Hand-over note: drive wheel module, right-hand side

The customer is a home-robot brand that sells online. They need the powered, sprung wheel unit for a round robot vacuum, 500,000 a year. Owners who report a dead wheel will be posted this unit instead of returning the robot, so they must be able to swap it with one screwdriver, lose no screws and handle no loose wires.

**Fit**
- Room: 145 mm long, 90 mm wide and 90 mm high with the wheel fully up. The outer side follows the robot's rim, a curve of 145 mm radius.
- Three chassis bosses take 2.6 mm screws from below. From the front one, the second is 120 mm back, 8.6 mm outboard and 14 mm higher. The third is 21.8 mm back, 52.8 mm inboard and 13.6 mm higher.
- The robot's socket is 9.3 mm behind the front screw and 51.3 mm inboard of it. It takes a 1.6 mm card with six double-sided contacts at 1.27 mm pitch.
- Mass: under 250 g.

**Work**
- Each wheel carries 10 to 16 N. At 10 N it must sit fully up.
- Wheel travel: at least 25 mm, pressing on the floor with at least 4 N throughout.
- 500 mm/s on hard floor; 0.25 N m at the wheel on carpet, 1 N m peak.
- The robot supplies 14.4 V through its own motor driver, and 5 V.
- It needs distance counts of 1 mm or finer, and a signal before a lifted wheel hangs fully down. A break in its wiring must read as "lifted".
- An hour a day for three years, among hair, dust and the odd wet floor. Owners pick the robot up often and parcels get dropped: allow 10,000 free drops of the wheel.

**Cost and making**
Cost matters a great deal; this is a cheap part inside a middle-priced robot. We are a plastics moulder with an assembly line. The budget allows side cores in one mould only, and no unit may need adjusting by hand.

**Design reasoning**

## What the wheel has to do

I take a 72 mm wheel. At 0.25 N m it pulls 0.25/0.036 = 6.9 N, and 500 mm/s is 133 rpm. An 84 mm wheel would pull only 6 N and add 12 mm to the height, which would use up the 90 mm.

The suspension has a narrow window. The wheel must press with 4 N when it hangs, yet fold fully under 10 N. The spring therefore has to be long and soft. The hardest blow comes when the robot is lifted and the wheel snaps down.

## Choosing the layout

| Choice | Taken | Rejected, and why |
|---|---|---|
| Guiding the wheel | Trailing arm, 74.5 mm, swinging 24° | Vertical slide: 0.25 N m puts 6.3 N on each end of a 40 mm guide. At friction 0.3 that is 3.8 N of drag, against 4.8 N of spring force |
| Motor position | On the arm, ahead of the wheel and parallel to the axle | On the pivot line: the gear centres add up to 62.6 mm, short of the 74.5 mm to the axle, so another idler is needed |
| Reduction | Four spur stages | Three stages of 4:1 at modules 0.5, 0.5 and 0.7 span 51 mm. Fender and motor shroud alone need 39.3 + 15.6 = 54.9 mm |
| Spring | Tension spring along the roof | Torsion spring on the pivot: 2 mm wire and about seven coils take 15 mm of the 30 mm pivot tube |
| Counting | Magnet on the motor shaft | The same eight-pole magnet on the wheel gives one count per 28 mm |

The arm runs from 16° below level to 8° above. Its stroke is 74.5 × (sin 16° + sin 8°) = 31 mm. The gearbox lies outboard of the wheel, and the motor reaches inboard in front of it.

## Motor and gears

A brushed 365-size motor gives 5.5 mN m running and 24 mN m stalled. The ratio is 3 × 53/15 × 2 × 3 = 63.6. At an assumed 72% efficiency the wheel gets 5.5 × 63.6 × 0.72 = 252 mN m running and 1.1 N m stalled.

The motor idles at 9,800 rpm. At 0.15 N m on the wheel it still turns at about 8,460 rpm, which gives 500 mm/s. At 0.25 N m the speed falls to about 450 mm/s.

The first two stages are module 0.5 and the last two 0.7. At 1 N m the last mesh carries 1,000/12.6 = 79 N. With a form factor of 0.3, that is 79/(5.3 × 0.7 × 0.3) = 71 MPa at the tooth root, so the last two gears are glass-filled nylon, which breaks near 110 MPa when moist. The faster gears alternate acetal and nylon. All three compound gears run on 2 mm hardened needle rollers, with grease.

## Carrying the wheel

A neck on the gear case reaches into the hollow hub and holds the inner bush. Its middle is only 5.6 mm from the tyre's. The outer bush is 17.3 mm further out, in the cover. Under 16 N the outer bush takes 16 × 5.6/17.3 = 5.2 N and the inner one 21.2 N, or 21.2/(5 × 8) = 0.5 MPa. At 1 N m the last gear's teeth add 79/cos 20° = 84 N between the bushes, 46 N of it on the inner one and 38 N on the outer. A collar and a thrust washer on the axle take side loads.

Hair is the main enemy here. A skirt on the case runs inside the hub's dish with under 1 mm of radial gap, and a felt ring closes the axle behind it.

The tyre is stretched 0.7 mm in radius over a keyed rim. Its bead is trapped under a dish that is welded to the hub.

## Spring, stops and lift signal

The spring has 4 N of initial tension and 0.39 N/mm. It pulls 10.3 N with the wheel down and about 16 N with it up.

- Down: 10.3 × 33.2/71.6 = 4.8 N at the wheel.
- Up: 16.2 × 38.3/73.8 = 8.4 N. The arm's weight adds roughly 0.9 N, so about 9.3 N folds it.

A released wheel brings about (6.6 + 0.9) N × 0.031 m = 0.23 J to the lower stop. I estimate 300 N there. The arm's horn is 3.5 mm thick with a broad, filleted root, and its heel meets a ribbed buttress under the housing's roof.

The lift switch rides on the arm, so no wire leads to the housing. A cam under the roof holds it closed while the wheel is up. It opens about 5° before the lower stop, some 6 mm at the wheel. An open circuit means "lifted", so a broken wire reads the same way.

## Pieces and how they are made

At 500,000 a year every plastic piece earns a mould.

| Piece | Material | Process | What that asks of the shape |
|---|---|---|---|
| Housing | ABS | Injection moulded | Straight pull; stops, cam and spring post hang from the roof |
| Cap | ABS | Injection moulded, two side cores | Side cores form the pivot bores |
| Gear case | ABS | Injection moulded, pivot bore drilled | Bearing and pin seats all open to the gear side |
| Gear cover, hub, hub dish | ABS | Injection moulded | Draft; dish has a weld ridge |
| Tyre | TPE | Injection moulded | Tread pockets open to the two sides |
| Pinion, second gear | Acetal | Injection moulded | Pin gates |
| First gear | PA6 | Injection moulded | Pin gate |
| Third and output gears | PA6-GF30 | Injection moulded | Output gear moulded over the axle |
| Axle | 16MnCr5 | Cold headed, hardened, journals ground | Steps grow to one collar |
| Pivot pin | Stainless 304 | Headed from wire | Knurl where the inboard knuckle grips it |
| Hub driver | Stainless | Sintered | Flange and hexagon, one press direction |
| Spring | Spring steel | Coiled | Full eyes |
| Two boards | FR4 | Etched, soldered | Flat outlines |

Motor, encoder magnet, switch, bushes, needle rollers, felt, thrust washer, cable tie and screws are bought.

## Seven wires that must survive the swing

Five wires leave the motor's board and two leave the switch. They pass in slack loops to a notched rib in the cap, where a tongue of the housing clamps them. From there they run to the plug card. The card floats 0.3 mm each way in its channels and stands on ribs that take the push into the socket. The loop's slack is set by a cable tie against the rib.

## Building and swapping it

1. Felt, bush and pins go into the gear case, then motor and switch, then axle and gears, then the cover with five screws.
2. The finished wheel is pressed on the axle while a punch backs the axle through a hole in the cover.
3. The arm drops into the cap, followed by card and wires. The pivot pin is pressed in.
4. The spring's front eye goes on the arm. The housing is lowered and screwed down, and the rear eye is slipped up its post from below.
5. Three mounting screws are turned through narrow lands. Their waists then slide 8 mm, so they stay captive and the module seats before they are driven.

For a swap, the owner undoes these three screws and pulls the module out. The card unplugs with it.

## Check against the brief

- **Room:** met. About 128 × 80 × 78 mm with the wheel up, and the outer wall has the rim's curve. Only the front screw's ear stands about 6 mm outside that curve, because the chassis boss lies there. The buyer must confirm that the rim leaves room for it.
- **Chassis screws and socket:** met, at the given positions.
- **Mass under 250 g:** 225 g by estimate; to be weighed.
- **Fully up at 10 N:** to be tested at rest. By estimate there is about 0.7 N to spare, which the spring's tolerance could use up. Missed under hard forward pull: 6.9 N × 25.6/73.8 adds 2.4 N of down-force. At full drop it adds 6.9 × 56.5/71.6 = 5.4 N, and 4.8 + 0.9 + 5.4 = 11.1 N is still over 10 N, so a light robot can rise the whole 31 mm and read as lifted. Before release the buyer must say whether each wheel can carry 9.3 + 2.4 = 11.7 N plus the spring's tolerance. If not, the arm's pivot must sit nearer the floor, with a spring to suit: one merely weakened to 10 − 0.9 − 2.4 = 6.7 N up gives 4.8 × 6.7/8.4 = 3.8 N at full drop, where 3.8 + 0.9 + 5.4 = 10.1 N still lifts a light robot.
- **At least 4 N on the floor:** met when rolling freely, 4.8 N at full drop. Missed when reversing under load there, because each newton of pull takes off 56.5/71.6 = 0.8 N. That is the price of a trailing arm. Before release the buyer has to say how hard a wheel must pull in reverse there. The spring must then be softer and stretched further, as a merely stronger one raises the load that folds the wheel; either adds to the 11.1 N above. Neither this spring nor the lower pivot with its own spring is in the model yet: it still has the present pivot and spring.
- **Travel of 25 mm:** met, 31 mm in all. The lift switch opens after 74.5 × (sin 8° + sin 11°) = 24.6 mm, so if the robot must drive through all 25 mm, the cam has to open it slightly later.
- **500 mm/s, 0.25 N m and 1 N m on 14.4 V:** the speed is only just reached at 0.15 N m, on the assumed efficiency, so it isn't shown until the drag on hard floor is measured. Both torques are to be tested: at the assumed 72% efficiency the margin is 10% at the peak and under 1% at 0.25 N m. Below about 14.4/1.1 = 13.1 V the peak is missed. If a torque falls short, the motor must be stronger, as a higher ratio costs speed.
- **Counts of 1 mm:** met. 8 × 63.6 = 508.8 a turn, or 0.44 mm.
- **Lift signal and broken wire:** met. The switch opens some 6 mm before full drop, and a break in either of its two wires reads as "lifted". A break in the other five doesn't.
- **Three years at an hour a day:** to be tested. Brushes and plastic teeth decide it. The motor's maker must state the brush life against 3 × 365 = 1,095 hours, and tooth fatigue has to be calculated. The cover joint is stepped but has no gasket, so fine dust and damp may enter. It needs a sealing bead, which isn't in the model yet. Hair at the skirt belongs in the same test.
- **10,000 drops:** to be tested. The stop has no rubber pad, and ABS takes the whole blow. First the horn's root must be calculated for the 300 N against ABS's fatigue strength; if it fails, the stop needs a pad. The wire loops must survive the same count.
- **One-screwdriver swap, captive screws, no loose wires:** met, as long as the robot runs no cable through the clip on the cap's front wall.
- **Side cores in one mould, no adjusting:** met; only the cap has them.
- **Volume:** the processes suit 500,000 a year.
- **Cost:** not costed; moulds, parts and assembly must be priced before release.
- **Stall:** the module can't protect itself. The robot's driver must cut a held stall.

design.py (build123d, millimetres) builds the pieces and their assembly, and ends with product, the parts list, where each made piece names the folder of its shop programs. Its other words: bodies: what moves as one, the first standing still; joins: how the copies of a body hold; joints: a tree, each at 0 in the pose drawn; flexible: thin and springy; stops: copies that meet at the end of a range; couples: gears, screws, belts and cables; followers: pushed along until they touch; springs: their two ends; cables: drawn only; order: each copy with the way it comes from, and how far; show: about six seconds of the product at work; stands: false if it is held, hung or bolted down; mounted: what a wall, door or bench holds; hosted: borne by the machine named in part_of; part_of: the larger machine; carries: the load of its use; yearly: how many are made in a year; spec: the ratings, loads, sizes and flows of such a product; drives: what moves each axis. Part 1 of 2:

FILE: design.py
"""Right drive wheel module of a round robot vacuum: housing, sprung gear arm, motor, encoder, wheel and plug."""

import math
from functools import cache

from build123d import *


# Housing and cap: x forward, y inboard, z up as installed; the origin is on the pivot, in the wheel's inboard face.
# Arm and wheel: x forward, y up and z outboard, with the arm dropped. Their heights (_H) count along that z.

# ---- Axes
ARM_LENGTH = 74.5
ARM_DROP = 16  # degrees below the pivot, on the lower stop
ARM_TRAVEL = 24
TILT = 37

# ---- Mouldings
WALL = 1.6
DRAFT = 0.75
RIB = 1.2
LEAD = 0.3  # lead-in chamfers
SEAM = 0.1  # play at the steps between housing and cap

# ---- Housing
PLAN_Z = 4  # the plan's sizes hold at this height, which is the cap's parting
SKIRT_Z = -2.5
REAR_X, FRONT_X, SIDE_Y = -114.5, 6.5, -0.2
RIM_CENTRE, RIM_R = (-68, 100), 145.4  # the outer wall follows the robot's rim
CREASE_X, CREASE_STEP = -42.3, 0.8
ROOF_Z, ROOF_EDGE_R = 43.7, 0.7
STEP_Z, STEP_R = 45, 132.5
HOOD_Z, HOOD_R, HOOD_X = 49, 125, -42.5
BULGE_R = 41.3
SCOOP_Z = 41.8
SCOOP_ARC = [(-43, -1), (-33, -10.8), (-18, -13.4)]
SCOOP_END = (-4.5, -7.5)
LEG_Z, LEG_X, LEG_Y, LEG_CHAMFER = 35, -32.5, 34, (4.5, 2.7)
ARCH_R, ARCH_Z, ARCH_Y = 38.5, 23, -20.6  # the cut-out for wheel and fender
REAR_CHANNEL, REAR_CHANNEL_Z, REAR_LUG_Z = (-106.6, -32.6), 14.5, 20.5
WEDGE, WEDGE_Z, WEDGE_BEVEL = [(-77.5, -46.5), (-73.5, -41.6), (-58, -46.5)], 26.4, 2.6
MID_CHANNEL_W = 5.8
NOTCH_CORNER, NOTCH_R = (-5.3, -20), 8
WINDOW_AT, WINDOW_SIZE, WINDOW_R = (-25.5, 19.2), 12.2, 3.6
DIMPLE_AT, DIMPLE_D, DIMPLE_HOLE_D = (-51.5, -17), 7, 3.5
HOOD_POCKET, HOOD_WINDOWS = (-29, -18.6, -16.2, -10), [(-28.7, -25.2, -15.9, -14.1), (-22.6, -18.9, -15.9, -14.1)]
LEG_WINDOWS = [(-22.5, -12.2, -0.4, 8.3), (-16.7, -10.8, 12.8, 17.8), (-29, -25.8, 5.7, 10.7)]
SLANT_WINDOW_AT, SLANT_WINDOW = (-18.7, 29), (3.6, 2.2)
PEG_SEAT_AT, PEG_SEAT_D, PEG_SEAT_DEPTH, PEG_HOLE_D = (3.6, 13.6), 4.6, 2, 2.4
BOARD_SLOT_Y, BOARD_SLOT_W, BOARD_SLOT_Z = 16.5, 2.2, 24.3
WELL_D, WELL_WALL = 6.4, 1.2
PLUG_RECESS, PLUG_FLOOR_Z = (-3.7, 4.5, 18.5, 31.7), 26.7

# ---- The stepped joint between housing and cap: x0, x1, y0, y1, height
SPLIT_X, SPLIT_Z, CORNER_Z, LEG_SPLIT_Z, PLUG_SPLIT_Z = -56.5, 17.3, 22.5, 18.5, 25.5
SPLIT_STEPS = [(SPLIT_X, 12, -50, -10, SPLIT_Z), (1.3, 12, -50, -13, CORNER_Z),
               (LEG_X - 4, 12, -12, 40, LEG_SPLIT_Z), (-5.6, 12, 8, 40, PLUG_SPLIT_Z)]

# ---- Cap
CAP_WALL = 2.1  # at the parting; it thins both ways
CAP_FRONT_Z = 0
CAP_OPENING_Y, CAP_SILL = 20, (18.7, 1.5)  # the opening narrows to this y below this height
GROOVE_X, GROOVE_R, GROOVE_DEPTH = 0.7, 5, 1.2  # under the ledge, for the pivot pin's punch
TUB_R, TUB_Y = 16, 24.3
TUB_EDGE = [(LEG_X, -2.3), (-12, 6.8), (-6.5, 5.8)]
KNUCKLE_R, KNUCKLE_OUT_Y, KNUCKLE_IN_Y, KNUCKLE_NOSE_R = 4, -19.7, 11, 3.4
KNUCKLE_SLOTS_Y = (15, 20)
EAR_ROOT, EAR_W = (3.4, -24.3), 6
CLIP_Y, CLIP_W, CLIP_REACH, CLIP_Z = 2.5, 4, 4.4, (8.5, 13, 17.5)
EAR_POCKET, PIVOT_GRIP = [(4.3, -22.4), (4.9, -24.6)], 4.5

# ---- Screws
MOUNT_D, MOUNT_L, MOUNT_WAIST_D, MOUNT_WAIST_L = 2.6, 15, 1.9, 9
MOUNT_HEAD_D, MOUNT_HEAD_H, MOUNT_BACKED_OFF = 4.8, 1.5, 1
# A narrow land under the head keeps the screw captive. It slides 8 back, its thread inside the lug, so that the module seats first
MOUNT_LUG, MOUNT_HOLE_D, MOUNT_LAND_D, MOUNT_LAND = 6.5, 2.8, 2.1, 1
REAR_MOUNT = (-109.7, -34.8, REAR_LUG_Z - MOUNT_LUG)
FRONT_MOUNT = (10.3, -26.2, 0)
LEG_MOUNT = (-11.5, 26.6, LEG_SPLIT_Z - MOUNT_LUG)
TAP_D, TAP_HEAD_D, TAP_HEAD_H = 2.2, 4.2, 1.8
TAP_PILOT_D, TAP_CLEAR_D, TAP_BOSS_D = 1.75, 2.4, 5
CAP_SCREW_L, CORNER_SCREW_L, COVER_SCREW_L = 13, 16, 8
MID_SCREW = (-53.6, -42, 24)
CORNER_SCREW = (3, -22.6, 32.3)
WELL_SCREW = (-26.3, 28.2, 25)
CAP_SCREWS = [(MID_SCREW, SPLIT_Z), (CORNER_SCREW, CORNER_Z), (WELL_SCREW, LEG_SPLIT_Z)]  # each with the height of the joint
MOTOR_SCREW_D, MOTOR_SCREW_L, MOTOR_SCREW_HEAD = 2.5, 4, (5, 2.1)

# ---- Pivot, spring and stops
PIVOT_D, PIVOT_L = 4, 50
PIVOT_PRESS, PIVOT_PLAY, TUBE_D = 0.05, 0.2, 7.6
BRIDGE, BRIDGE_WALL = [((-20, 8.8), 11.5), ((-0.4, 1), 3.3)], 1.9  # two walls box the tube to the shroud
END_PLAY = 0.2
# The spring gives 0.39 N/mm above its initial tension: 10.3 N dropped and 16.1 N raised, which is 4.8 and 8.4 N at the wheel.
SPRING_D, SPRING_WIRE, SPRING_COILS, SPRING_FREE = 6, 0.8, 76.25, 74  # the quarter coil crosses its eyes
SPRING_INITIAL_TENSION = 4  # newtons
HOOK_D, HOOK_TOE = 3.2, (0.9, 2, 1.3)  # both posts, and their toes: reach, width, thickness; the 4.4 eye slips over them
HOOK_PLAY = 0.9  # from the middle of the eye's wire to the toe
REAR_HOOK, REAR_HOOK_WINDOW = (-102.5, -30.3, 38.4), (2.3, 2.5)
HORN_AT, HORN_R, HORN_H, HOOK_H = (-17.5, 34.2), 2.8, (16, 19.5), 23.3
HORN_ROOT_R, HORN_ROOT_ANGLE, HORN_FILLET = 15, 145, 3  # its web spreads round the shroud
HEEL_X, HEEL_Z = -22.3, (31.4, 35)  # the horn's flat
STOP_T, STOP_NOSE, STOP_GAP = 2.6, 6, 0.6  # the lower stop that it meets: a released wheel brings 0.2 J and about 300 N
TOP_STOP_Y = -22

# ---- Motor, size 365, and encoder
MOTOR_AT = (-20, 7.5)
MOTOR_D, MOTOR_L, MOTOR_CAN_T = 27.7, 32.6, 0.6
MOTOR_KEY, MOTOR_KEY_ANGLE = (5, 3), 170  # the end cap's keys lie in two notches of the can
MOTOR_BOSS_D, MOTOR_BOSS_L, MOTOR_SHAFT_D = 10, 2, 2.3
MOTOR_SHAFT_FRONT, MOTOR_SHAFT_REAR, MOTOR_SHAFT_FLAT = 9.4, 7, 0.3
MOTOR_SCREW_R, MOTOR_SCREW_ANGLE = 8, 35
MOTOR_TAB_R, MOTOR_TAB, MOTOR_TAB_ANGLE = 9.6, (0.4, 2, 3.4), 192
BOARD_T, SENSOR_BOARD_T = 1.6, 1
SENSOR_BOARD_D, SENSOR_BOARD_HOLE_D = 27, 10.4
SENSOR_PAD_R, SENSOR_PAD_ANGLES = 10.7, {"A": 122, "5V": 112, "ENC": 102, "GND": 92, "B": 82}
RELIEF_R, RELIEF_FAN, RELIEF_D, RELIEF_EDGE = 16.1, 0.8, 1.1, 1.5  # each wire returns through a bare hole in an ear of the board
SENSOR_BOARD_GAP, TAB_SLOT, WIRE_HOLE_D = 1.5, (2.6, 0.9), 0.8
MAGNET_D, MAGNET_T, MAGNET_GAP = 18, 2, 2.2  # clears the Hall switch

# ---- Gear train, 3 x 53/15 x 2 x 3 = 63.6: module, pinion's teeth, wheel's teeth, profile shift
STAGES = [(0.5, 12, 36, 0.3), (0.5, 15, 53, 0.2), (0.7, 16, 32, 0.15), (0.7, 12, 36, 0.3)]
PRESSURE_ANGLE, BACKLASH = 20, 0.14  # backlash in modules
FIRST_GEAR_ANGLE, THIRD_GEAR_ANGLE = 192, 62  # seen from the motor and from the axle
PINION_H, PINION_PRESS = (23, 27.2), 0.02
GEAR_H = [((23.5, 26.5), (26.5, 32.2)), ((29.7, 32.2), (25.5, 29.7)), ((25.8, 29.1), (19.7, 25.8))]  # wheel, pinion
OUTPUT_H, OUTPUT_HUB_H, OUTPUT_HUB_D = (19.9, 25.2), 29.1, 8.4
GEAR_WEB, GEAR_RIM, GEAR_HUB_D = 1.7, 1.4, 4.6
PIN_D, PIN_PLAY, PIN_PRESS, PIN_BOSS_D = 2, 0.15, 0.03, 4.6
PIN_L, PIN_FEET_H = 13.8, (19.8, 21, 17.2)  # needle rollers to DIN 5402-3, which are never longer than this
GREASE = "0.5 g of plastic-safe synthetic grease with PTFE, NLGI 2"

# ---- Gear case and cover
CASE_WALL, COVER_WALL, TONGUE = 1.9, 1.3, 0.9
BACK_H, FLOOR_H, JOINT_H, FACE_H = 18, 19.5, 26.5, 37
JOINT_RAMP = [(-30, JOINT_H), (0, 23.2)]  # along the raised arm
FACE_ARC = [(-38, FACE_H), (-22, 33.7), (0, 24.3)]  # along the raised arm: it follows the outer wall
BOSS_R, MIDDLE_R, UPPER_R, HEAD_R = 15.7, 16, 14.1, 13
NOSE_AT, NOSE_R = (-16.3, 2.4), 9.5
WAISTS = [((-46.3, -28.6), 10), ((-30.2, -22.5), 10)]
FACET_SLOPE, FACET_TURN = 17, 3
RELIEF_AT, RELIEF_DEPTH = (-46.6, -13.6), 1.3
COVER_SCREWS = [(-79.3, -6.5, 30), (-54.8, -18, 32), (-30.5, -7.6, 32.6), (-18.5, -0.8, 29), (-38.5, 16.2, 30)]
COVER_SEAT, COUNTERBORE_D, COVER_HOLE_D = 2, 4.9, 5
FENDER_R, FENDER_T, FENDER_H, FENDER_ANGLES = 39.3, 1.5, 3, (12, 183)
FENDER_EDGE_R, FENDER_EDGE_FROM = 0.8, 70
FENDER_RIB, FENDER_RIB_H = [(-82.5, -13), (-90.5, 3)], 2.4
SHROUD_R, SHROUD_EDGE = 15.6, [(-37, 6.5), (-12, -3)]
SKIRT_H, NECK_H, NECK_D = 10.5, 7.8, 12.2

# ---- Axle and its bearings
AXLE_D, AXLE_END_D, AXLE_PLAY, AXLE_H = 5, 4, 0.04, (0.4, 34.4)
COLLAR_D, COLLAR_T = 7, 1
INNER_BUSH, INNER_BUSH_H = (5, 9, 8), 10.7
OUTER_BUSH, OUTER_BUSH_H = (4, 8, 4), 30
THRUST_WASHER = (4, 8, 0.5)  # between the axle's shoulder and the outer bush
BUSH_PRESS, BUSH_GRIP = 0.08, 2.8  # a seat is straight for this length, and drafted beyond
SEAL_D, SEAL_BORE, SEAL_T, SEAL_ROOM = 7, 4.6, 2, 1.5  # the bush squeezes the felt by a quarter

# ---- Wheel
WHEEL_D, TYRE_H = 72, (1, 17.2)
LUGS, POCKET_W, POCKET_DEPTH, POCKET_L = 20, 5.2, 1.8, 7.7
WHEEL_TURN = 1.5
DISC_R, DISC_T, DRUM_R, DRUM_H = 32.7, 1.8, 31, 14.6
KEYS, KEY_W, KEY_H = 10, 2, 1
TYRE_STRETCH = 0.7  # the bore's radius is moulded this much under the rim's
TYRE_MOULDED_D = WHEEL_D - TYRE_STRETCH  # the stretch brings it up to the wheel's size
TYRE_LIP_R, TYRE_BEAD_R, TYRE_BEAD_H = 28.5, 26.5, 15.7
TYRE_RING_R, TYRE_RING_DEPTH, TYRE_SHOULDER = 30.4, 0.4, 0.9
HUB_BOSS_D, HUB_BOSS_H, HUB_RIBS = 12.2, 7.1, 6
DISH_R, DISH_H, DISH_T, DISH_CONE = 16.4, 15, 1.4, (23, 26)
DISH_COLLAR_H, DISH_SEAT_W = 9.5, 1.1
DISH_LIP_H = TYRE_BEAD_H + 0.1  # clear of the bead, which would damp the weld
DIRECTOR_W, DIRECTOR_H = 0.6, 0.4  # the ridge that melts in the ultrasonic weld
GATE_MARKS, GATE_MARK_R, GATE_MARK_D = 3, 20, 3
DRIVER_D, DRIVER_FLANGE, DRIVER_AF, DRIVER_L = 10, 1.6, 7.4, 6.2

# ---- Plug card, for a six-position double-sided edge socket of 1.27 mm pitch and a 1.6 mm card
CARD_AT = (1, 25.1, 33.8)  # middle of the tongue's tip
CARD_W, CARD_L, CARD_TONGUE_W, CARD_TONGUE_L = 13.2, 23.4, 8.4, 9.1
CARD_NOTCH_AT, CARD_NOTCH_W, CARD_FLOAT = (5.1, 12.2), 2.7, 0.3
CARD_LIP, CARD_LEAD = 0.7, 0.7  # the channels' hold on its edges, and the lead-in of channels and slot
FINGER_PITCH = 1.27
CARD_PADS = {"A": (-4.5, 15.5), "B": (-2.25, 15.5), "5V": (0, 15.5), "ENC": (1.25, 18.3), "GND": (3.75, 18.3),
             "WD": (2.5, 15.5), "COM": (5, 15.5)}
CARD_RELIEFS, CARD_RELIEF_D = [(-4.5, 20.3), (-2.25, 20.3), (0, 20.3), (2.5, 20.3), (5, 20.3), (1.25, 21.8), (3.75, 21.8)], 1.2

# ---- Harness, 28 AWG
WIRE_D = 0.9
GRIP_AT, GRIP_EYE = (1.8, 12.1, 20.8), (2, 2.9)  # the floor of the cap's notch; the housing's tongue squeezes the seven wires into this eye
GRIP_PRONG = 1.4
GRIP_LANES = ("GND", "COM", "WD", "ENC", "5V", "A", "B")  # from the floor up: the wires to the card's far pads lie on top
BUNDLE_D, TIE_W, TIE_T, TIE_HEAD = 3, 1.8, 0.8, (3.4, 3.4, 2.6)  # the tie lies against the grip and sets the loop's slack
LOOP_R, LOOP_ANGLE, LOOP_Y = 16.6, 72, 4  # the slack loop over the motor
PASS_AT, FAN_X = (-1.3, 18.6), -3  # round the card's edge, and behind it

# ---- Wheel-drop switch: sealed, with a long-stroke plunger and potted leads
SWITCH_L, SWITCH_H, SWITCH_T, SWITCH_BELOW = 13.3, 6.5, 5.3, 1.5
SWITCH_PITCH, SWITCH_HOLE_D, SWITCH_LEADS = 6.5, 2, {"COM": -4.4, "NO": -2.8}
PLUNGER_D, PLUNGER_FREE, PLUNGER_STROKE = 2.4, 4, 3.3  # it closes 0.8 +-0.3 in from its free height over the case
SWITCH_ANGLE, SWITCH_SEAT_H = 119, 14.8  # on the horn, pointing away from the pivot
SWITCH_SCREW_D, SWITCH_SCREW_L, SWITCH_SCREW_HEAD, SWITCH_PAD_D = 1.6, 10, (3.05, 1.3), 4
# The cam's flat meets the plunger after 2.5 degrees of lift and closes the switch at 5, 6 mm at the wheel. From 10 degrees on, an arc about
# the pivot holds the plunger 1.4 past that point and 1.1 short of its stop. With the wheel dropped, nothing touches the switch.
CAM_R, CAM_T, CAM_X, CAM_PRESS, CAM_GAP = 39.3, 2.4, (-24.5, -1.5), 2.2, 0.8

LOW = (Align.CENTER, Align.CENTER, Align.MIN)
HIGH = (Align.CENTER, Align.CENTER, Align.MAX)


# ---- Places that follow from the sizes
def polar(radius, angle, centre=(0, 0)):
    return centre[0] + radius * math.cos(math.radians(angle)), centre[1] + radius * math.sin(math.radians(angle))


def bearing(start, end):
    return math.degrees(math.atan2(end[1] - start[1], end[0] - start[0]))


def raised(point):
    """Where a point of the arm lies on the upper stop."""
    return polar(math.hypot(*point), bearing((0, 0), point) - ARM_TRAVEL)


def apex(a, side_a, b, side_b):
    """The corner of a triangle on a and b that lies to the right of that line."""
    base = math.dist(a, b)
    return polar(side_a, bearing(a, b) - math.degrees(math.acos((side_a**2 + base**2 - side_b**2) / (2 * side_a * base))), a)


AXLE_AT = polar(ARM_LENGTH, 180 + ARM_DROP)
CENTRES = [module * (pinion + wheel) / 2 for module, pinion, wheel, _ in STAGES]
FIRST_AT = polar(CENTRES[0], FIRST_GEAR_ANGLE, MOTOR_AT)
THIRD_AT = polar(CENTRES[3], THIRD_GEAR_ANGLE, AXLE_AT)
SECOND_AT = apex(THIRD_AT, CENTRES[2], FIRST_AT, CENTRES[1])
GEARS_AT = [FIRST_AT, SECOND_AT, THIRD_AT]
SHAFTS_AT = [MOTOR_AT, *GEARS_AT, AXLE_AT]
MOTOR_SCREWS = [polar(r, MOTOR_SCREW_ANGLE, MOTOR_AT) for r in (MOTOR_SCREW_R, -MOTOR_SCREW_R)]
SENSOR_BOARD_H = BACK_H - MOTOR_L - SENSOR_BOARD_GAP
SENSOR_RELIEF_ANGLES = {pad: SENSOR_PAD_ANGLES["ENC"] + RELIEF_FAN * (angle - SENSOR_PAD_ANGLES["ENC"]) for pad, angle in SENSOR_PAD_ANGLES.items()}
MAGNET_H = SENSOR_BOARD_H - SENSOR_BOARD_T - MAGNET_GAP
SWITCH_R = CAM_R + CAM_PRESS - PLUNGER_FREE - SWITCH_H + SWITCH_BELOW
SWITCH_AT = polar(SWITCH_R, SWITCH_ANGLE)
SWITCH_PEG_AT, SWITCH_SCREW_AT = [polar(side * SWITCH_PITCH / 2, SWITCH_ANGLE + 90, SWITCH_AT) for side in (1, -1)]
CAM_Y = SWITCH_T / 2 - SWITCH_SEAT_H
CAM_Z = polar(CAM_R + CAM_PRESS - PLUNGER_D / 2, SWITCH_ANGLE)[1] + PLUNGER_D / 2 + CAM_GAP
TIE_AT = GRIP_AT[0], GRIP_AT[1] + (WALL + TIE_HEAD[1]) / 2 + 0.05, GRIP_AT[2] + GRIP_EYE[1] / 2
TUBE_END_H = END_PLAY - KNUCKLE_IN_Y
COLLAR_H = OUTPUT_H[0] - COLLAR_T
SHOULDER_H = OUTER_BUSH_H - END_PLAY - THRUST_WASHER[2]


def gear_turns():
    """The angle of a tooth of each shaft's gears, from the wheel back to the motor, so that all stages mesh."""
    turns = [WHEEL_TURN]
    for (_, pinion, wheel, _), driver, driven in reversed(list(zip(STAGES, SHAFTS_AT, SHAFTS_AT[1:]))):
        line = bearing(driver, driven)
        turns.insert(0, (line + 180 / pinion - (turns[0] - line - 180) * wheel / pinion) % (360 / pinion))
    return turns


# ---- Drafted bodies and outlines
def prism(outline, base, end, draft=DRAFT, true_at=None):
    """The outline extruded from base to end. Its sides lean in toward end, or out if the draft is negative."""
    neutral = Plane((0, 0, base if true_at is None else true_at), z_dir=(0, 0, end - base))
    solid = Solid.extrude(outline.face().moved(Location((0, 0, base))), (0, 0, end - base))
    return solid.draft([f for f in solid.faces() if abs(f.normal_at().Z) < 0.01], neutral, draft)


def post(at, d, base, end, draft=DRAFT):
    """A round boss or core pin of diameter d at its base."""
    plane = Plane((at[0], at[1], base), x_dir=(1, 0, 0), z_dir=(0, 0, end - base))
    length = abs(end - base)
    if not draft:
        return Solid.make_cylinder(d / 2, length, plane)
    return Solid.make_cone(d / 2, d / 2 - length * math.tan(math.radians(draft)), length, plane)


def lead_in(at, d, mouth, way):
    """The chamfer at the mouth of a bore that runs up (way 1) or down (-1) from there."""
    return post(at, d + 2 * LEAD, mouth, mouth + way * 1.5 * LEAD, 45)


def oblong(x0, x1, y0, y1, grow=0):
    with BuildSketch() as outline:
        with Locations(((x0 + x1) / 2, (y0 + y1) / 2)):
            Rectangle(abs(x1 - x0) + 2 * grow, abs(y1 - y0) + 2 * grow)
    return outline.sketch


def shape(points, grow=0):
    with BuildSketch() as outline:
        Polygon(*points, align=None)
        if grow:
            offset(amount=grow, kind=Kind.INTERSECTION)
    return outline.sketch


def disc(centre, radius, seam=-90):
    """A circle whose seam lies at that angle, on the side that is cut away."""
    with BuildSketch() as outline:
        with Locations(Location(centre, seam)):
            Circle(radius)
    return outline.sketch


def slot(start, end, width):
    with BuildSketch() as outline:
        with Locations(((start[0] + end[0]) / 2, (start[1] + end[1]) / 2)):
            SlotCenterToCenter(math.dist(start[:2], end[:2]), width, rotation=bearing(start, end))
    return outline.sketch


def belt(circles, inset=0):
    """The outline that runs anticlockwise round circles (centre, radius); a negative radius is a hollow."""
    circles = [(centre, radius - inset) for centre, radius in circles]
    pairs = list(zip(circles, circles[1:] + circles[:1]))
    normals = [bearing(a, b) - math.degrees(math.acos((ra - rb) / math.dist(a, b))) for (a, ra), (b, rb) in pairs]
    with BuildSketch() as outline:
        with BuildLine():
            for ((a, ra), (b, rb)), before, after in zip(pairs, normals[-1:] + normals, normals):
                sweep = (after - before) % 360 if ra > 0 else -((before - after) % 360)
                ThreePointArc(polar(ra, before, a), polar(ra, before + sweep / 2, a), polar(ra, after, a))
                Line(polar(ra, after, a), polar(rb, after, b))
        make_face()
    return outline.sketch


def across(outline, y0, y1):
    """A side view (x, z) extruded from y0 to y1."""
    return Solid.extrude(outline.face().moved(Plane.XZ.offset(-y0).location), (0, y1 - y0, 0))


def turned(profile):
    """A body of revolution about z through points (radius, height)."""
    with BuildPart() as body:
        with BuildSketch(Plane.XZ):
            Polygon(*profile, align=None)
        revolve(axis=Axis.Z)
    return body.part


def lean(height, draft=DRAFT):
    return height * math.tan(math.radians(draft))


# ---- Housing
def long_leg(inset=0, radius=RIM_R, front=FRONT_X):
    """Plan of the leg over wheel and arm; the roof's steps have a smaller radius."""
    with BuildSketch() as plan:
        add(disc(RIM_CENTRE, radius - inset, 90))
        if radius == RIM_R:
            add(oblong(CREASE_X - inset, 90, -60, 0), mode=Mode.SUBTRACT)
            add(disc(RIM_CENTRE, radius - CREASE_STEP - inset, 90))
        add(oblong(REAR_X, front, -60, SIDE_Y, -inset), mode=Mode.INTERSECT)
    return plan.sketch


def motor_leg(inset=0):
    return shape([(LEG_X, -9), (FRONT_X, -9), (FRONT_X, LEG_Y), (LEG_X + LEG_CHAMFER[0], LEG_Y), (LEG_X, LEG_Y - LEG_CHAMFER[1])], -inset)


def scoop(grow):
    with BuildSketch() as plan:
        with BuildLine():
            ThreePointArc(*SCOOP_ARC)
            Polyline(SCOOP_ARC[2], SCOOP_END, (12, SCOOP_END[1]), (12, 3), (SCOOP_ARC[0][0], 3), SCOOP_ARC[0])
        make_face()
        if grow:
            offset(amount=grow, kind=Kind.INTERSECTION)
    return plan.sketch


def rounded_corner(x0, x1, y0, y1, corner, radius, grow=0):
    """An oblong with the one corner rounded."""
    with BuildSketch() as plan:
        add(oblong(x0, x1, y0, y1, grow))
        fillet(plan.vertices().sort_by_distance((*corner, 0))[0], radius + grow)
    return plan.sketch


@cache
def housing_body(inset):
    """The housing's skin (inset 0), or the room inside it (inset WALL)."""
    wheel_up = raised(AXLE_AT)
    with BuildSketch() as crown:
        add(oblong(-130, 20, -10, HOOD_Z - inset))
        add(disc(wheel_up, BULGE_R - inset))
    with BuildPart() as hood:
        add(prism(long_leg(inset, HOOD_R, HOOD_X), SKIRT_Z, 60, true_at=PLAN_Z))
        add(across(crown.sketch, -50, 10), mode=Mode.INTERSECT)
    with BuildPart() as body:
        add(prism(long_leg(inset), SKIRT_Z, ROOF_Z - inset, true_at=PLAN_Z))
        if not inset:
            fillet(body.edges().group_by(Axis.Z)[-1].filter_by(GeomType.CIRCLE), ROOF_EDGE_R)
        add(prism(long_leg(inset, STEP_R), SKIRT_Z, STEP_Z - inset, true_at=PLAN_Z))
        add(prism(scoop(inset), SCOOP_Z - inset, HOOD_Z, -DRAFT), mode=Mode.SUBTRACT)
        add(prism(oblong(*HOOD_POCKET, inset), SCOOP_Z - inset, HOOD_Z, -DRAFT), mode=Mode.SUBTRACT)
        add(hood.part)
        add(prism(motor_leg(inset), SKIRT_Z, LEG_Z - inset, true_at=PLAN_Z))
        # screw channels, wedge recess and wells, which the wall follows
        add(prism(rounded_corner(-120, REAR_CHANNEL[0], -46, REAR_CHANNEL[1], REAR_CHANNEL, 2.6, inset),
                  REAR_CHANNEL_Z - (0.5 if inset else 0), HOOD_Z, -0.5), mode=Mode.SUBTRACT)
        add(prism(shape(WEDGE, inset), WEDGE_Z - inset, HOOD_Z, -DRAFT), mode=Mode.SUBTRACT)
        bevel_y = WEDGE[1][1] + 0.8 + inset / 2
        bevel = shape([(bevel_y - 3 * WEDGE_BEVEL, ROOF_Z - inset - 2 * WEDGE_BEVEL), (bevel_y + 1.5, ROOF_Z - inset + 1), (bevel_y - 3 * WEDGE_BEVEL, ROOF_Z + 1)])
        extrude(Plane.YZ.offset(WEDGE[1][0]) * bevel, amount=MID_SCREW[0] - WEDGE[1][0], dir=(1, 0, 0), mode=Mode.SUBTRACT)
        thin = WELL_WALL if inset else 0
        add(prism(slot(MID_SCREW, (MID_SCREW[0], -50), MID_CHANNEL_W + 2 * thin), MID_SCREW[2] - inset, HOOD_Z, -DRAFT), mode=Mode.SUBTRACT)
        add(post(WELL_SCREW, WELL_D + 2 * thin, WELL_SCREW[2] - inset, HOOD_Z, -DRAFT), mode=Mode.SUBTRACT)
        add(post(LEG_MOUNT, WELL_D + 2 * thin, LEG_SPLIT_Z + WALL - inset, HOOD_Z, -DRAFT), mode=Mode.SUBTRACT)
        add(prism(slot(PEG_SEAT_AT, (12, PEG_SEAT_AT[1]), PEG_SEAT_D + 2 * thin), LEG_Z - PEG_SEAT_DEPTH - thin, HOOD_Z, -DRAFT), mode=Mode.SUBTRACT)
        add(prism(oblong(*PLUG_RECESS, thin), PLUG_FLOOR_Z - thin, HOOD_Z, -0.5), mode=Mode.SUBTRACT)
    return body.part


def rear_lug():
    """The lug in the rear channel."""
    with BuildSketch() as plan:
        add(long_leg(0.6))
        add(oblong(-120, REAR_CHANNEL[0] + 0.6, -46, REAR_CHANNEL[1] + 0.6), mode=Mode.INTERSECT)
        fillet(plan.vertices().sort_by_distance((REAR_X, -40, 0))[0], 2.6)
    return prism(plan.sketch, REAR_CHANNEL_Z - 0.2, REAR_LUG_Z)


def mount_hole(at):
    """The land that holds the screw's waist, and above it the room for its thread."""
    seat, top = at[2], at[2] + MOUNT_LUG
    bore, land = MOUNT_HOLE_D / 2, MOUNT_LAND_D / 2
    profile = [(0, seat), (land + 0.15, seat), (land, seat + 0.15), (land, seat + MOUNT_LAND), (bore, seat + MOUNT_LAND),
               (bore + 0.06, top - LEAD), (bore + LEAD, top), (0, top)]
    return turned(profile).moved(Location(at[:2]))


def rear_hook_window():
    x, y, _ = REAR_HOOK
    length, width = REAR_HOOK_WINDOW
    edge = x - HOOK_D / 2 + 0.45
    return oblong(edge - length, edge, y - width / 2, y + width / 2)


def roof_openings():
    """What the cavity's steel forms through the roof."""
    with BuildSketch() as slant:
        with Locations(SLANT_WINDOW_AT):
            Rectangle(*SLANT_WINDOW, rotation=40)
    return [
        prism(rounded_corner(NOTCH_CORNER[0], 12, -40, NOTCH_CORNER[1], NOTCH_CORNER, NOTCH_R), CORNER_SCREW[2], HOOD_Z, -DRAFT),
        *[prism(oblong(*window), LEG_Z - WALL - 0.5, LEG_Z + 1, -DRAFT) for window in LEG_WINDOWS],
        *[prism(oblong(*window), SCOOP_Z - WALL - 0.5, HOOD_Z, -DRAFT) for window in HOOD_WINDOWS],
        prism(slant.sketch, LEG_Z - WALL - 0.5, LEG_Z + 1, -DRAFT),
        prism(rear_hook_window(), REAR_HOOK[2] - HOOK_PLAY, HOOD_Z, -DRAFT),
        post(DIMPLE_AT, DIMPLE_D - 1, HOOD_Z - 0.5, HOOD_Z + 0.5, -45),
        post(DIMPLE_AT, DIMPLE_HOLE_D, HOOD_Z - WALL - 0.5, HOOD_Z, -DRAFT),
    ]


@cache
def housing_skin():
    with BuildPart() as skin:
        add(housing_body(0))
        add(rear_lug())
        add(roof_openings(), mode=Mode.SUBTRACT)
        add(mount_hole(REAR_MOUNT), mode=Mode.SUBTRACT)
    return skin.part


def side_window():
    half = WINDOW_SIZE / 2
    with BuildSketch() as outline:
        waist = SPLIT_Z - WINDOW_AT[1]
        with Locations(WINDOW_AT):
            Polygon((0.15 - half, -half), (half - 0.15, -half), (half, waist), (half - 0.15, half), (0.15 - half, half), (-half, waist), align=None)
        rows = outline.vertices().group_by(Axis.Y)
        fillet(rows[0] + rows[-1], WINDOW_R)
    return across(outline.sketch, -50, -30)


def split_steps(grow):
    return [prism(oblong(*step[:4], grow), -10, step[4], true_at=SPLIT_Z) for step in SPLIT_STEPS]


def drop_stop():
    """The buttress that the horn's heel meets at full drop; its underside rises to clear the raised gear case."""
    y, foot = -sum(HORN_H) / 2, HEEL_Z[0]
    half = (HORN_H[1] - HORN_H[0]) / 2
    with BuildPart() as stop:
        add(prism(oblong(HOOD_X - WALL, HEEL_X - 1, y - STOP_T / 2, y + STOP_T / 2), foot, HOOD_Z, -0.5))
        add(prism(oblong(HEEL_X - STOP_NOSE, HEEL_X, y - half, y + half), foot, HOOD_Z, -0.5, true_at=sum(HEEL_Z) / 2))
        add(across(shape([(HEEL_X - 1, foot), (HEEL_X - 26, foot + 11), (HEEL_X - 26, foot)]), y - 3, y + 3), mode=Mode.SUBTRACT)
        # a gusset runs on over the horn's path
        path = across(disc((0, 0), math.hypot(HEEL_X, HEEL_Z[1]) + STOP_GAP), y - 3, y + 3)
        add(prism(oblong(HEEL_X - 1, NOTCH_CORNER[0] - 2, y - STOP_T / 2, y + STOP_T / 2), foot, HOOD_Z, -0.5).cut(path))
        # a cross rib ties its nose to the switch's cam
        add(prism(oblong(CAM_X[0], CAM_X[0] + WALL, y, CAM_Y), CAM_Z, HOOD_Z, -0.5))
    return stop.part


def switch_cam():
    """A rib under the roof: its flat leads the plunger onto an arc about the pivot."""
    with BuildPart() as cam:
        add(prism(oblong(*CAM_X, CAM_Y - CAM_T / 2, CAM_Y + CAM_T / 2), CAM_Z, HOOD_Z, -0.5))
        add(across(disc((0, 0), CAM_R), CAM_Y - CAM_T, CAM_Y + CAM_T), mode=Mode.SUBTRACT)
    return cam.part


def rear_hook():
    """The spring's rear post, with a toe under the roof's small window and ribs above the spring's eye. It is reached from below."""
    x, y, z = REAR_HOOK
    reach, width, thick = HOOK_TOE
    toe = z - HOOK_PLAY
    with BuildPart() as hook:
        add(post((x, y), HOOK_D, toe - thick, HOOD_Z, -0.5))
        add(prism(slot((x - HOOK_D / 2 - reach + width / 2, y), (x, y), width), toe - thick, toe, -DRAFT))
        add(prism(oblong(x, x + 3.2, y - RIB / 2, y + RIB / 2), z + HOOK_PLAY, HOOD_Z, -DRAFT))
        add(prism(oblong(x - RIB / 2, x + RIB / 2, y - 10, y + 9), z + HOOK_PLAY, HOOD_Z, -DRAFT))
    return hook.part


def card_slot():
    """The slot in the plug recess's floor: it guides the card's tongue, with its float, and shuts its shoulders in."""
    x, y, _ = CARD_AT
    tongue = oblong(x - BOARD_T / 2, x + BOARD_T / 2, y - CARD_TONGUE_W / 2, y + CARD_TONGUE_W / 2, CARD_FLOAT)
    return [prism(tongue, PLUG_SPLIT_Z, PLUG_FLOOR_Z + 1, 0), prism(tongue, PLUG_SPLIT_Z + CARD_LEAD, PLUG_SPLIT_Z - 0.1, -45)]


def grip_tongue():
    """Hangs from the leg's roof into the cap's notch, and clamps the wires there."""
    x, y, floor = GRIP_AT
    width, height = GRIP_EYE
    half = width / 2 - 0.2
    with BuildPart() as tongue:
        add(prism(oblong(x - 4, x + half, y - RIB / 2, y + RIB / 2), floor + height, LEG_Z, -0.5))
        add(across(shape([(x - half, floor), (x - half, PLUG_SPLIT_Z + 0.3), (x - 5, PLUG_SPLIT_Z + 4), (x - 5, floor)]), y - WALL, y + WALL), mode=Mode.SUBTRACT)
    return tongue.part


def make_housing():
    wheel_up, gear_up = raised(AXLE_AT), raised(THIRD_AT)
    with BuildPart() as room:
        add(housing_body(WALL))
        # stops, the switch's cam, the spring's post and screw bosses hang from the roof
        add([drop_stop(), switch_cam(), rear_hook()], mode=Mode.SUBTRACT)
        add(prism(oblong(gear_up[0] - 4, gear_up[0] + 4, TOP_STOP_Y - RIB / 2, TOP_STOP_Y + RIB / 2), gear_up[1] + UPPER_R, HOOD_Z + 3, -0.5), mode=Mode.SUBTRACT)
        for screw, foot in CAP_SCREWS:
            add(post(screw, TAP_BOSS_D, foot, screw[2], -DRAFT), mode=Mode.SUBTRACT)
    with BuildSketch() as arch:
        add(disc(wheel_up, ARCH_R))
        add(oblong(-130, 0, -40, LEG_SPLIT_Z), mode=Mode.SUBTRACT)
        add(oblong(-130, wheel_up[0], -10, ARCH_Z))
        add(oblong(wheel_up[0], LEG_X, -10, LEG_SPLIT_Z))
    with BuildSketch() as board_slot:
        add(belt([((BOARD_SLOT_Y, BOARD_SLOT_Z - 1), 1), ((BOARD_SLOT_Y, 12), BOARD_SLOT_W / 2 + 0.1)]))
    with BuildPart() as housing:
        add(housing_skin())
        add(room.part, mode=Mode.SUBTRACT)
        add(split_steps(SEAM), mode=Mode.SUBTRACT)
        add(grip_tongue() & housing_skin())
        add(across(arch.sketch, -FENDER_H, 2), mode=Mode.SUBTRACT)
        add(prism(oblong(-120, REAR_X + 4, ARCH_Y, 2), ARCH_Z, -10, -DRAFT), mode=Mode.SUBTRACT)
        add(side_window(), mode=Mode.SUBTRACT)
        extrude(Plane.YZ.offset(LEG_X - 1) * board_slot.sketch, amount=4, dir=(1, 0, 0), mode=Mode.SUBTRACT)
        # holes
        add(card_slot(), mode=Mode.SUBTRACT)
        add(post(LEG_MOUNT, MOUNT_HOLE_D + 0.3, LEG_SPLIT_Z, LEG_SPLIT_Z + WALL, 0), mode=Mode.SUBTRACT)
        add(post(PEG_SEAT_AT, PEG_HOLE_D, LEG_Z - PEG_SEAT_DEPTH - WELL_WALL, LEG_Z, 0), mode=Mode.SUBTRACT)
        for screw, _ in CAP_SCREWS:
            add(post(screw, TAP_CLEAR_D, screw[2], SPLIT_Z, -0.5), mode=Mode.SUBTRACT)
    return housing.part


# ---- Cap: the lower front of the module, with the pivot's knuckles
def cap_walls(outer_only=False):
    with BuildSketch() as inside:
        add(long_leg(CAP_WALL))
        add(motor_leg(CAP_WALL))
    with BuildSketch() as plan:
        add(long_leg())
        add(motor_leg())
        add(inside.sketch, mode=Mode.SUBTRACT)
        add(oblong(-130, SPLIT_X - lean(SPLIT_Z - PLAN_Z), -60, 10), mode=Mode.SUBTRACT)
        add(oblong(-60, -25, -15, CAP_OPENING_Y), mode=Mode.SUBTRACT)
        if outer_only:
            add(oblong(-60, 20, TUB_Y, 40), mode=Mode.SUBTRACT)
    return plan.sketch


def tub(inset=0):
    """The shallow box under the motor's end; its floor is cut away beside the arm's shroud."""
    with BuildSketch() as side:
        add(disc(MOTOR_AT, TUB_R - inset, 90))
        add(oblong(LEG_X - 2, MOTOR_AT[0], MOTOR_AT[1] - TUB_R + inset, MOTOR_AT[1]))
    if inset:
        plan = shape([(LEG_X - 2, -9), (0, -9), (0, TUB_Y - CAP_WALL), (LEG_X + CAP_WALL, TUB_Y - CAP_WALL), (LEG_X + CAP_WALL, CAP_OPENING_Y), (LEG_X - 2, CAP_OPENING_Y)])
    else:
        plan = shape([*TUB_EDGE, (TUB_EDGE[-1][0], KNUCKLE_IN_Y), (0, KNUCKLE_IN_Y), (0, TUB_Y), (LEG_X, TUB_Y)])
    with BuildPart() as box:
        add(prism(plan, PLAN_Z, -12))
        add(across(side.sketch, -12, 40), mode=Mode.INTERSECT)
    return box.part


def knuckle(y0, y1):
    """The inboard one has a round nose."""
    with BuildSketch() as side:
        Circle(KNUCKLE_R)
        Polygon((-KNUCKLE_R, 0), polar(KNUCKLE_R, -60), (FRONT_X, CAP_FRONT_Z), (FRONT_X + 1, PLAN_Z), (-KNUCKLE_R - lean(PLAN_Z), PLAN_Z), align=None)
        if y0 > 0:
            add(belt([((0, 0), KNUCKLE_R), ((FRONT_X - KNUCKLE_NOSE_R - 0.1, 0), KNUCKLE_NOSE_R)]))
    with BuildSketch() as plan:
        add(long_leg())
        add(motor_leg())
        add(oblong(-10, 10, y0, y1), mode=Mode.INTERSECT)
    with BuildPart() as block:
        add(prism(plan.sketch, PLAN_Z, -10))
        add(across(side.sketch, -40, 40), mode=Mode.INTERSECT)
    return block.part


def pivot_bore(start, way):
    """A knuckle's bore, from beside the arm outward: it grips the pin, then opens out to lead it in."""
    grip, end = (PIVOT_D - PIVOT_PRESS) / 2, 60
    lead = grip + 0.15
    profile = [(0, -0.5), (grip, -0.5), (grip, PIVOT_GRIP), (lead, PIVOT_GRIP + 0.5), (lead + lean(end), end), (0, end)]
    return turned(profile).moved(Plane((0, start, 0), z_dir=(0, way, 0)).location)


def ear_pocket():
    """Cores out the corner where ear, knuckle and boss meet."""
    return prism(slot(*EAR_POCKET, 2), PLAN_Z, -10, -DRAFT)


def head_well():
    """The well through which the leg's mounting screw is reached."""
    return post(LEG_MOUNT, MOUNT_HEAD_D + 0.5, LEG_MOUNT[2], -10, -DRAFT)


def clip():
    """The cable clip on the front wall."""
    root, knee, tip = CLIP_Z
    wall = FRONT_X + lean(root - PLAN_Z)
    out = FRONT_X + CLIP_REACH
    side = shape([(FRONT_X - 1, PLAN_Z), (FRONT_X, PLAN_Z), (wall, root), (out, knee - 1.5), (out - 0.1, tip), (out - 1.1, tip), (out - 1.3, knee + 0.6),
                  (out - 2, knee), (FRONT_X - 1, knee)])
    return across(side, CLIP_Y - CLIP_W / 2, CLIP_Y + CLIP_W / 2)


def punch_groove(grow=0):
    return across(disc((GROOVE_X, PLAN_Z + GROOVE_DEPTH - GROOVE_R), GROOVE_R + grow), TUB_Y - grow, LEG_Y + 1 - 2 * grow)


def card_guides():
    """Two channels take the card's edges from above, with its float. It stands on ribs, which bear the push into the socket."""
    x, y, tip = CARD_AT
    near, far = y - CARD_W / 2, y + CARD_W / 2
    back, wall = x - BOARD_T / 2 - CARD_FLOAT - RIB, FRONT_X - 1
    foot, top = tip - CARD_L, tip - CARD_TONGUE_L
    room = oblong(x - BOARD_T / 2, x + BOARD_T / 2, near, far, CARD_FLOAT)
    with BuildPart() as guides:
        add(prism(oblong(back, wall, near - CARD_FLOAT - RIB, near + CARD_LIP), PLAN_Z, top, 0.5, true_at=top))
        add(prism(room, foot, top, -0.5, true_at=top), mode=Mode.SUBTRACT)
        for lip in (back, 2 * x - back - RIB):
            add(prism(oblong(lip, lip + RIB, far - CARD_LIP, LEG_Y - 1), PLAN_Z + 1, top, 0.5, true_at=top))
        for rest in (y, y + CARD_W / 4):
            add(prism(oblong(back + RIB, wall, rest - RIB / 2, rest + RIB / 2), PLAN_Z + 1, foot, 0.5, true_at=foot))
        add(prism(room, top - CARD_LEAD, top + 1, -30), mode=Mode.SUBTRACT)
        # the wires pass over the near channel's lowered back
        lowered, low = oblong(back - 1, x + BOARD_T / 2 + CARD_FLOAT, near - 3, near + 2), GRIP_AT[2] - 1
        add(prism(lowered, low, top + 1, -0.5), mode=Mode.SUBTRACT)
        add(prism(room, low - CARD_LEAD, low + 1, -30) & prism(lowered, foot, top, -0.5, true_at=low), mode=Mode.SUBTRACT)
    return guides.part


def wire_grip():
    """The notched rib that the wires are laid in."""
    x, y, floor = GRIP_AT
    half = GRIP_EYE[0] / 2
    side = [(half, floor), (half + 0.05, PLUG_SPLIT_Z - 1), (half + 0.5, PLUG_SPLIT_Z)]
    with BuildPart() as grip:
        add(prism(oblong(x - half - GRIP_PRONG, FRONT_X - 1, y - WALL / 2, y + WALL / 2), PLAN_Z, PLUG_SPLIT_Z, 0.5, true_at=floor))
        add(across(shape([*[(x + dx, z) for dx, z in side], *[(x - dx, z) for dx, z in reversed(side)]]), y - WALL, y + WALL), mode=Mode.SUBTRACT)
    return grip.part


def make_cap():
    with BuildPart() as steps:
        add(split_steps(0))
    with BuildSketch() as ledge:
        add(motor_leg())
        add(oblong(-40, 20, -20, TUB_Y - CAP_WALL), mode=Mode.SUBTRACT)
    with BuildSketch() as lower_wall:
        add(cap_walls())
        add(oblong(-60, 20, -60, TUB_Y), mode=Mode.INTERSECT)
        add(oblong(-60, -20, 0, 40), mode=Mode.SUBTRACT)
    with BuildPart() as cap:
        add(prism(cap_walls(), PLAN_Z, PLUG_SPLIT_Z))
        add(steps.part, mode=Mode.INTERSECT)
        add(side_window(), mode=Mode.SUBTRACT)
        add(prism(lower_wall.sketch, PLAN_Z, SKIRT_Z))
        add(prism(oblong(-1, 12, -30, 40), CAP_FRONT_Z, -10, 0), mode=Mode.SUBTRACT)
        add(prism(ledge.sketch, PLAN_Z, PLAN_Z + WALL))
        add(tub().cut(tub(WALL - 0.1)))
        add(prism(oblong(LEG_X - 1, LEG_X + CAP_WALL, CAP_SILL[0], CAP_OPENING_Y + 1), -10, CAP_SILL[1], true_at=CAP_SILL[1]) & tub())
        add(punch_groove(WALL) & prism(oblong(-10, FRONT_X - 1, TUB_Y - 1, LEG_Y - 1), PLAN_Z + 0.5, PLAN_Z + 5))
        add(knuckle(-40, KNUCKLE_OUT_Y))
        add(knuckle(KNUCKLE_IN_Y, TUB_Y))
        add(prism(oblong(TUB_EDGE[-1][0], -KNUCKLE_R + 1, KNUCKLE_IN_Y, TUB_Y), PLAN_Z, 1.2).cut(tub(WALL - 0.1)))
        for y in KNUCKLE_SLOTS_Y:
            add(prism(oblong(PIVOT_D / 2 + 1.2, 8, y - 1.4, y + 1.4), PLAN_Z - WALL, -10, -DRAFT), mode=Mode.SUBTRACT)
        # front ear and cable clip
        ear = slot(EAR_ROOT, FRONT_MOUNT, EAR_W)
        add(prism(ear, PLAN_Z, FRONT_MOUNT[2]))
        add(prism(ear, PLAN_Z, FRONT_MOUNT[2] + MOUNT_LUG))
        add(clip())
        # screw bosses
        add(post(MID_SCREW, TAP_BOSS_D + 0.6, PLAN_Z, SPLIT_Z))
        add(post(MID_SCREW, TAP_BOSS_D + 0.6, PLAN_Z, SKIRT_Z))
        add(post(CORNER_SCREW, TAP_BOSS_D + 0.2, PLAN_Z, CORNER_Z))
        add(post(WELL_SCREW, TAP_BOSS_D + 0.4, PLAN_Z + 1, LEG_SPLIT_Z))
        for wall in ((LEG_X + CAP_WALL - 0.5, WELL_SCREW[1]), (WELL_SCREW[0], LEG_Y - CAP_WALL + 0.5)):
            add(prism(slot(WELL_SCREW, wall, RIB + 0.2), PLAN_Z + 1, LEG_SPLIT_Z - 1, 0.5))
        add(post(LEG_MOUNT, MOUNT_HEAD_D + 3.2, PLAN_Z, LEG_MOUNT[2] + WALL))
        add(post(LEG_MOUNT, MOUNT_HEAD_D + 0.9, LEG_MOUNT[2], LEG_SPLIT_Z))
        add([head_well(), ear_pocket()], mode=Mode.SUBTRACT)
        add(card_guides())
        add(wire_grip())
        # holes
        add(punch_groove(), mode=Mode.SUBTRACT)
        add(mount_hole(FRONT_MOUNT), mode=Mode.SUBTRACT)
        add(mount_hole(LEG_MOUNT), mode=Mode.SUBTRACT)
        for screw, top in CAP_SCREWS:
            add(post(screw, TAP_PILOT_D, top, max(PLAN_Z + WALL, top - 15.5), 0.5), mode=Mode.SUBTRACT)
            add(lead_in(screw, TAP_PILOT_D, top, -1), mode=Mode.SUBTRACT)
        add(post(MID_SCREW, TAP_CLEAR_D, SKIRT_Z, PLAN_Z), mode=Mode.SUBTRACT)
        add([pivot_bore(KNUCKLE_IN_Y, 1), pivot_bore(KNUCKLE_OUT_Y, -1)], mode=Mode.SUBTRACT)
    return cap.part


# ---- Gear case and cover
def gearbox(inset=0):
    """Outline of the gearbox, round its wheels."""
    (rear_waist, rear_r), (front_waist, front_r) = WAISTS
    return belt([(AXLE_AT, BOSS_R), (rear_waist, -rear_r), (SECOND_AT, MIDDLE_R), (front_waist, -front_r), (NOSE_AT, NOSE_R),
                 (MOTOR_AT, HEAD_R), (SECOND_AT, MIDDLE_R), (THIRD_AT, UPPER_R)], inset)


def along_raised_arm(side):
    """A top view (x, height) of the raised arm, extruded through the arm."""
    return across(side, -60, 60).rotate(Axis.Z, ARM_TRAVEL)


def below_joint(rise=0):
    (x0, h0), (x1, h1) = JOINT_RAMP
    return along_raised_arm(shape([(-130, 0), (x1, 0), (x1, h1 + rise), (x0, h0 + rise), (-130, h0 + rise)]))


def below_face(inset=0):
    """All that lies under the cover's face: flat, then curved to the front, and bevelled below the axle."""
    arc = [(x, h - inset) for x, h in FACE_ARC]
    with BuildSketch() as top_view:
        with BuildLine():
            ThreePointArc(*arc)
            Polyline(arc[2], (arc[2][0], 0), (-130, 0), (-130, arc[0][1]), arc[0])
        make_face()
    with BuildPart() as body:
        add(along_raised_arm(top_view.sketch))
        with Locations(Location((*AXLE_AT, FACE_H - inset), (0, 0, FACET_TURN)) * Rotation(FACET_SLOPE, 0, 0)):
            Box(60, 60, 20, align=LOW, mode=Mode.SUBTRACT)
        x, y = RELIEF_AT
        add(prism(oblong(x, x + 20, y - 12, y, inset), FACE_H - RELIEF_DEPTH - inset, FACE_H + 1, -DRAFT), mode=Mode.SUBTRACT)
    return body.part


def fender_sector(radius):
    with BuildSketch() as outline:
        with BuildLine():
            start, end = FENDER_ANGLES
            ThreePointArc(*[polar(radius, angle, AXLE_AT) for angle in (start, (start + end) / 2, end)])
            Polyline(polar(radius, end, AXLE_AT), AXLE_AT, polar(radius, start, AXLE_AT))
        make_face()
    return outline.sketch


def fender_edge():
    """What the blend takes off the fender's outer edge."""
    corner = FENDER_R - FENDER_EDGE_R, FLOOR_H - FENDER_EDGE_R
    with BuildPart() as edge:
        with BuildSketch(Plane((*AXLE_AT, 0), x_dir=(*polar(1, FENDER_EDGE_FROM), 0), z_dir=(*polar(1, FENDER_EDGE_FROM - 90), 0))):
            with Locations(corner):
                Rectangle(2 * FENDER_EDGE_R, 2 * FENDER_EDGE_R, align=(Align.MIN, Align.MIN))
                Circle(FENDER_EDGE_R, mode=Mode.SUBTRACT)
        revolve(axis=Axis((*AXLE_AT, 0), (0, 0, 1)), revolution_arc=FENDER_ANGLES[1] + 1 - FENDER_EDGE_FROM)
    return edge.part

def horn():
    """The web that carries the spring's post, the heel and the switch."""
    x, z = HORN_AT
    throat = HEEL_X, HEEL_Z[0] - 1.3
    with BuildSketch() as outline:
        add(belt([(MOTOR_AT, HORN_ROOT_R - 3), (SWITCH_SCREW_AT, HORN_R), (HORN_AT, HORN_R)]))
        add(shape([MOTOR_AT, (x, z + HORN_R - 0.2), (HEEL_X, HEEL_Z[1]), throat, polar(HORN_ROOT_R, HORN_ROOT_ANGLE, MOTOR_AT)]))
        fillet(outline.vertices().sort_by_distance((*throat, 0))[0], HORN_FILLET)
    return outline.sketch


def horn_window():
    """The window under the hook's toe."""
    x, y = HORN_AT
    half = HOOK_TOE[1] / 2
    with BuildSketch() as outline:
        add(oblong(x + HOOK_D / 2 - 0.3, x + 2 * HORN_R, y - half, y + half, 0.15))
        add(oblong(x + HOOK_D / 2 + 0.3, x + 2 * HORN_R, y, y + HORN_R, 0.15))
    return prism(outline.sketch, HORN_H[0], HOOK_H + HOOK_PLAY, 0.5)


def case_bores():
    """Bearing seat, pin holes and screw holes, all cored from the gears' side."""
    bush_d = INNER_BUSH[1] - BUSH_PRESS
    seal_h = INNER_BUSH_H - SEAL_ROOM
    grip_h, mouth_h = INNER_BUSH_H + BUSH_GRIP, FLOOR_H - 0.8
    mouth_r = bush_d / 2 + lean(mouth_h - grip_h, 0.6)
    seat = turned([(0, NECK_H), (AXLE_D / 2 + 0.3, NECK_H), (AXLE_D / 2 + 0.4, seal_h), (SEAL_D / 2, seal_h), (SEAL_D / 2 + 0.05, INNER_BUSH_H),
                   (bush_d / 2, INNER_BUSH_H), (bush_d / 2, grip_h), (mouth_r, mouth_h), (mouth_r + 0.4, FLOOR_H), (0, FLOOR_H)])
    bores = [seat.moved(Location(AXLE_AT))]
    for at, foot, (wheel, pinion) in zip(GEARS_AT, PIN_FEET_H, GEAR_H):
        top = min(wheel[0], pinion[0]) - END_PLAY
        bores += [post(at, PIN_D - PIN_PRESS, foot, top, 0), lead_in(at, PIN_D - PIN_PRESS, top, -1)]
    for *at, seat_h in COVER_SCREWS:
        bores += [post(at, TAP_PILOT_D, seat_h - COVER_SEAT, FLOOR_H, 0.5), lead_in(at, TAP_PILOT_D, seat_h - COVER_SEAT, -1)]
    return bores
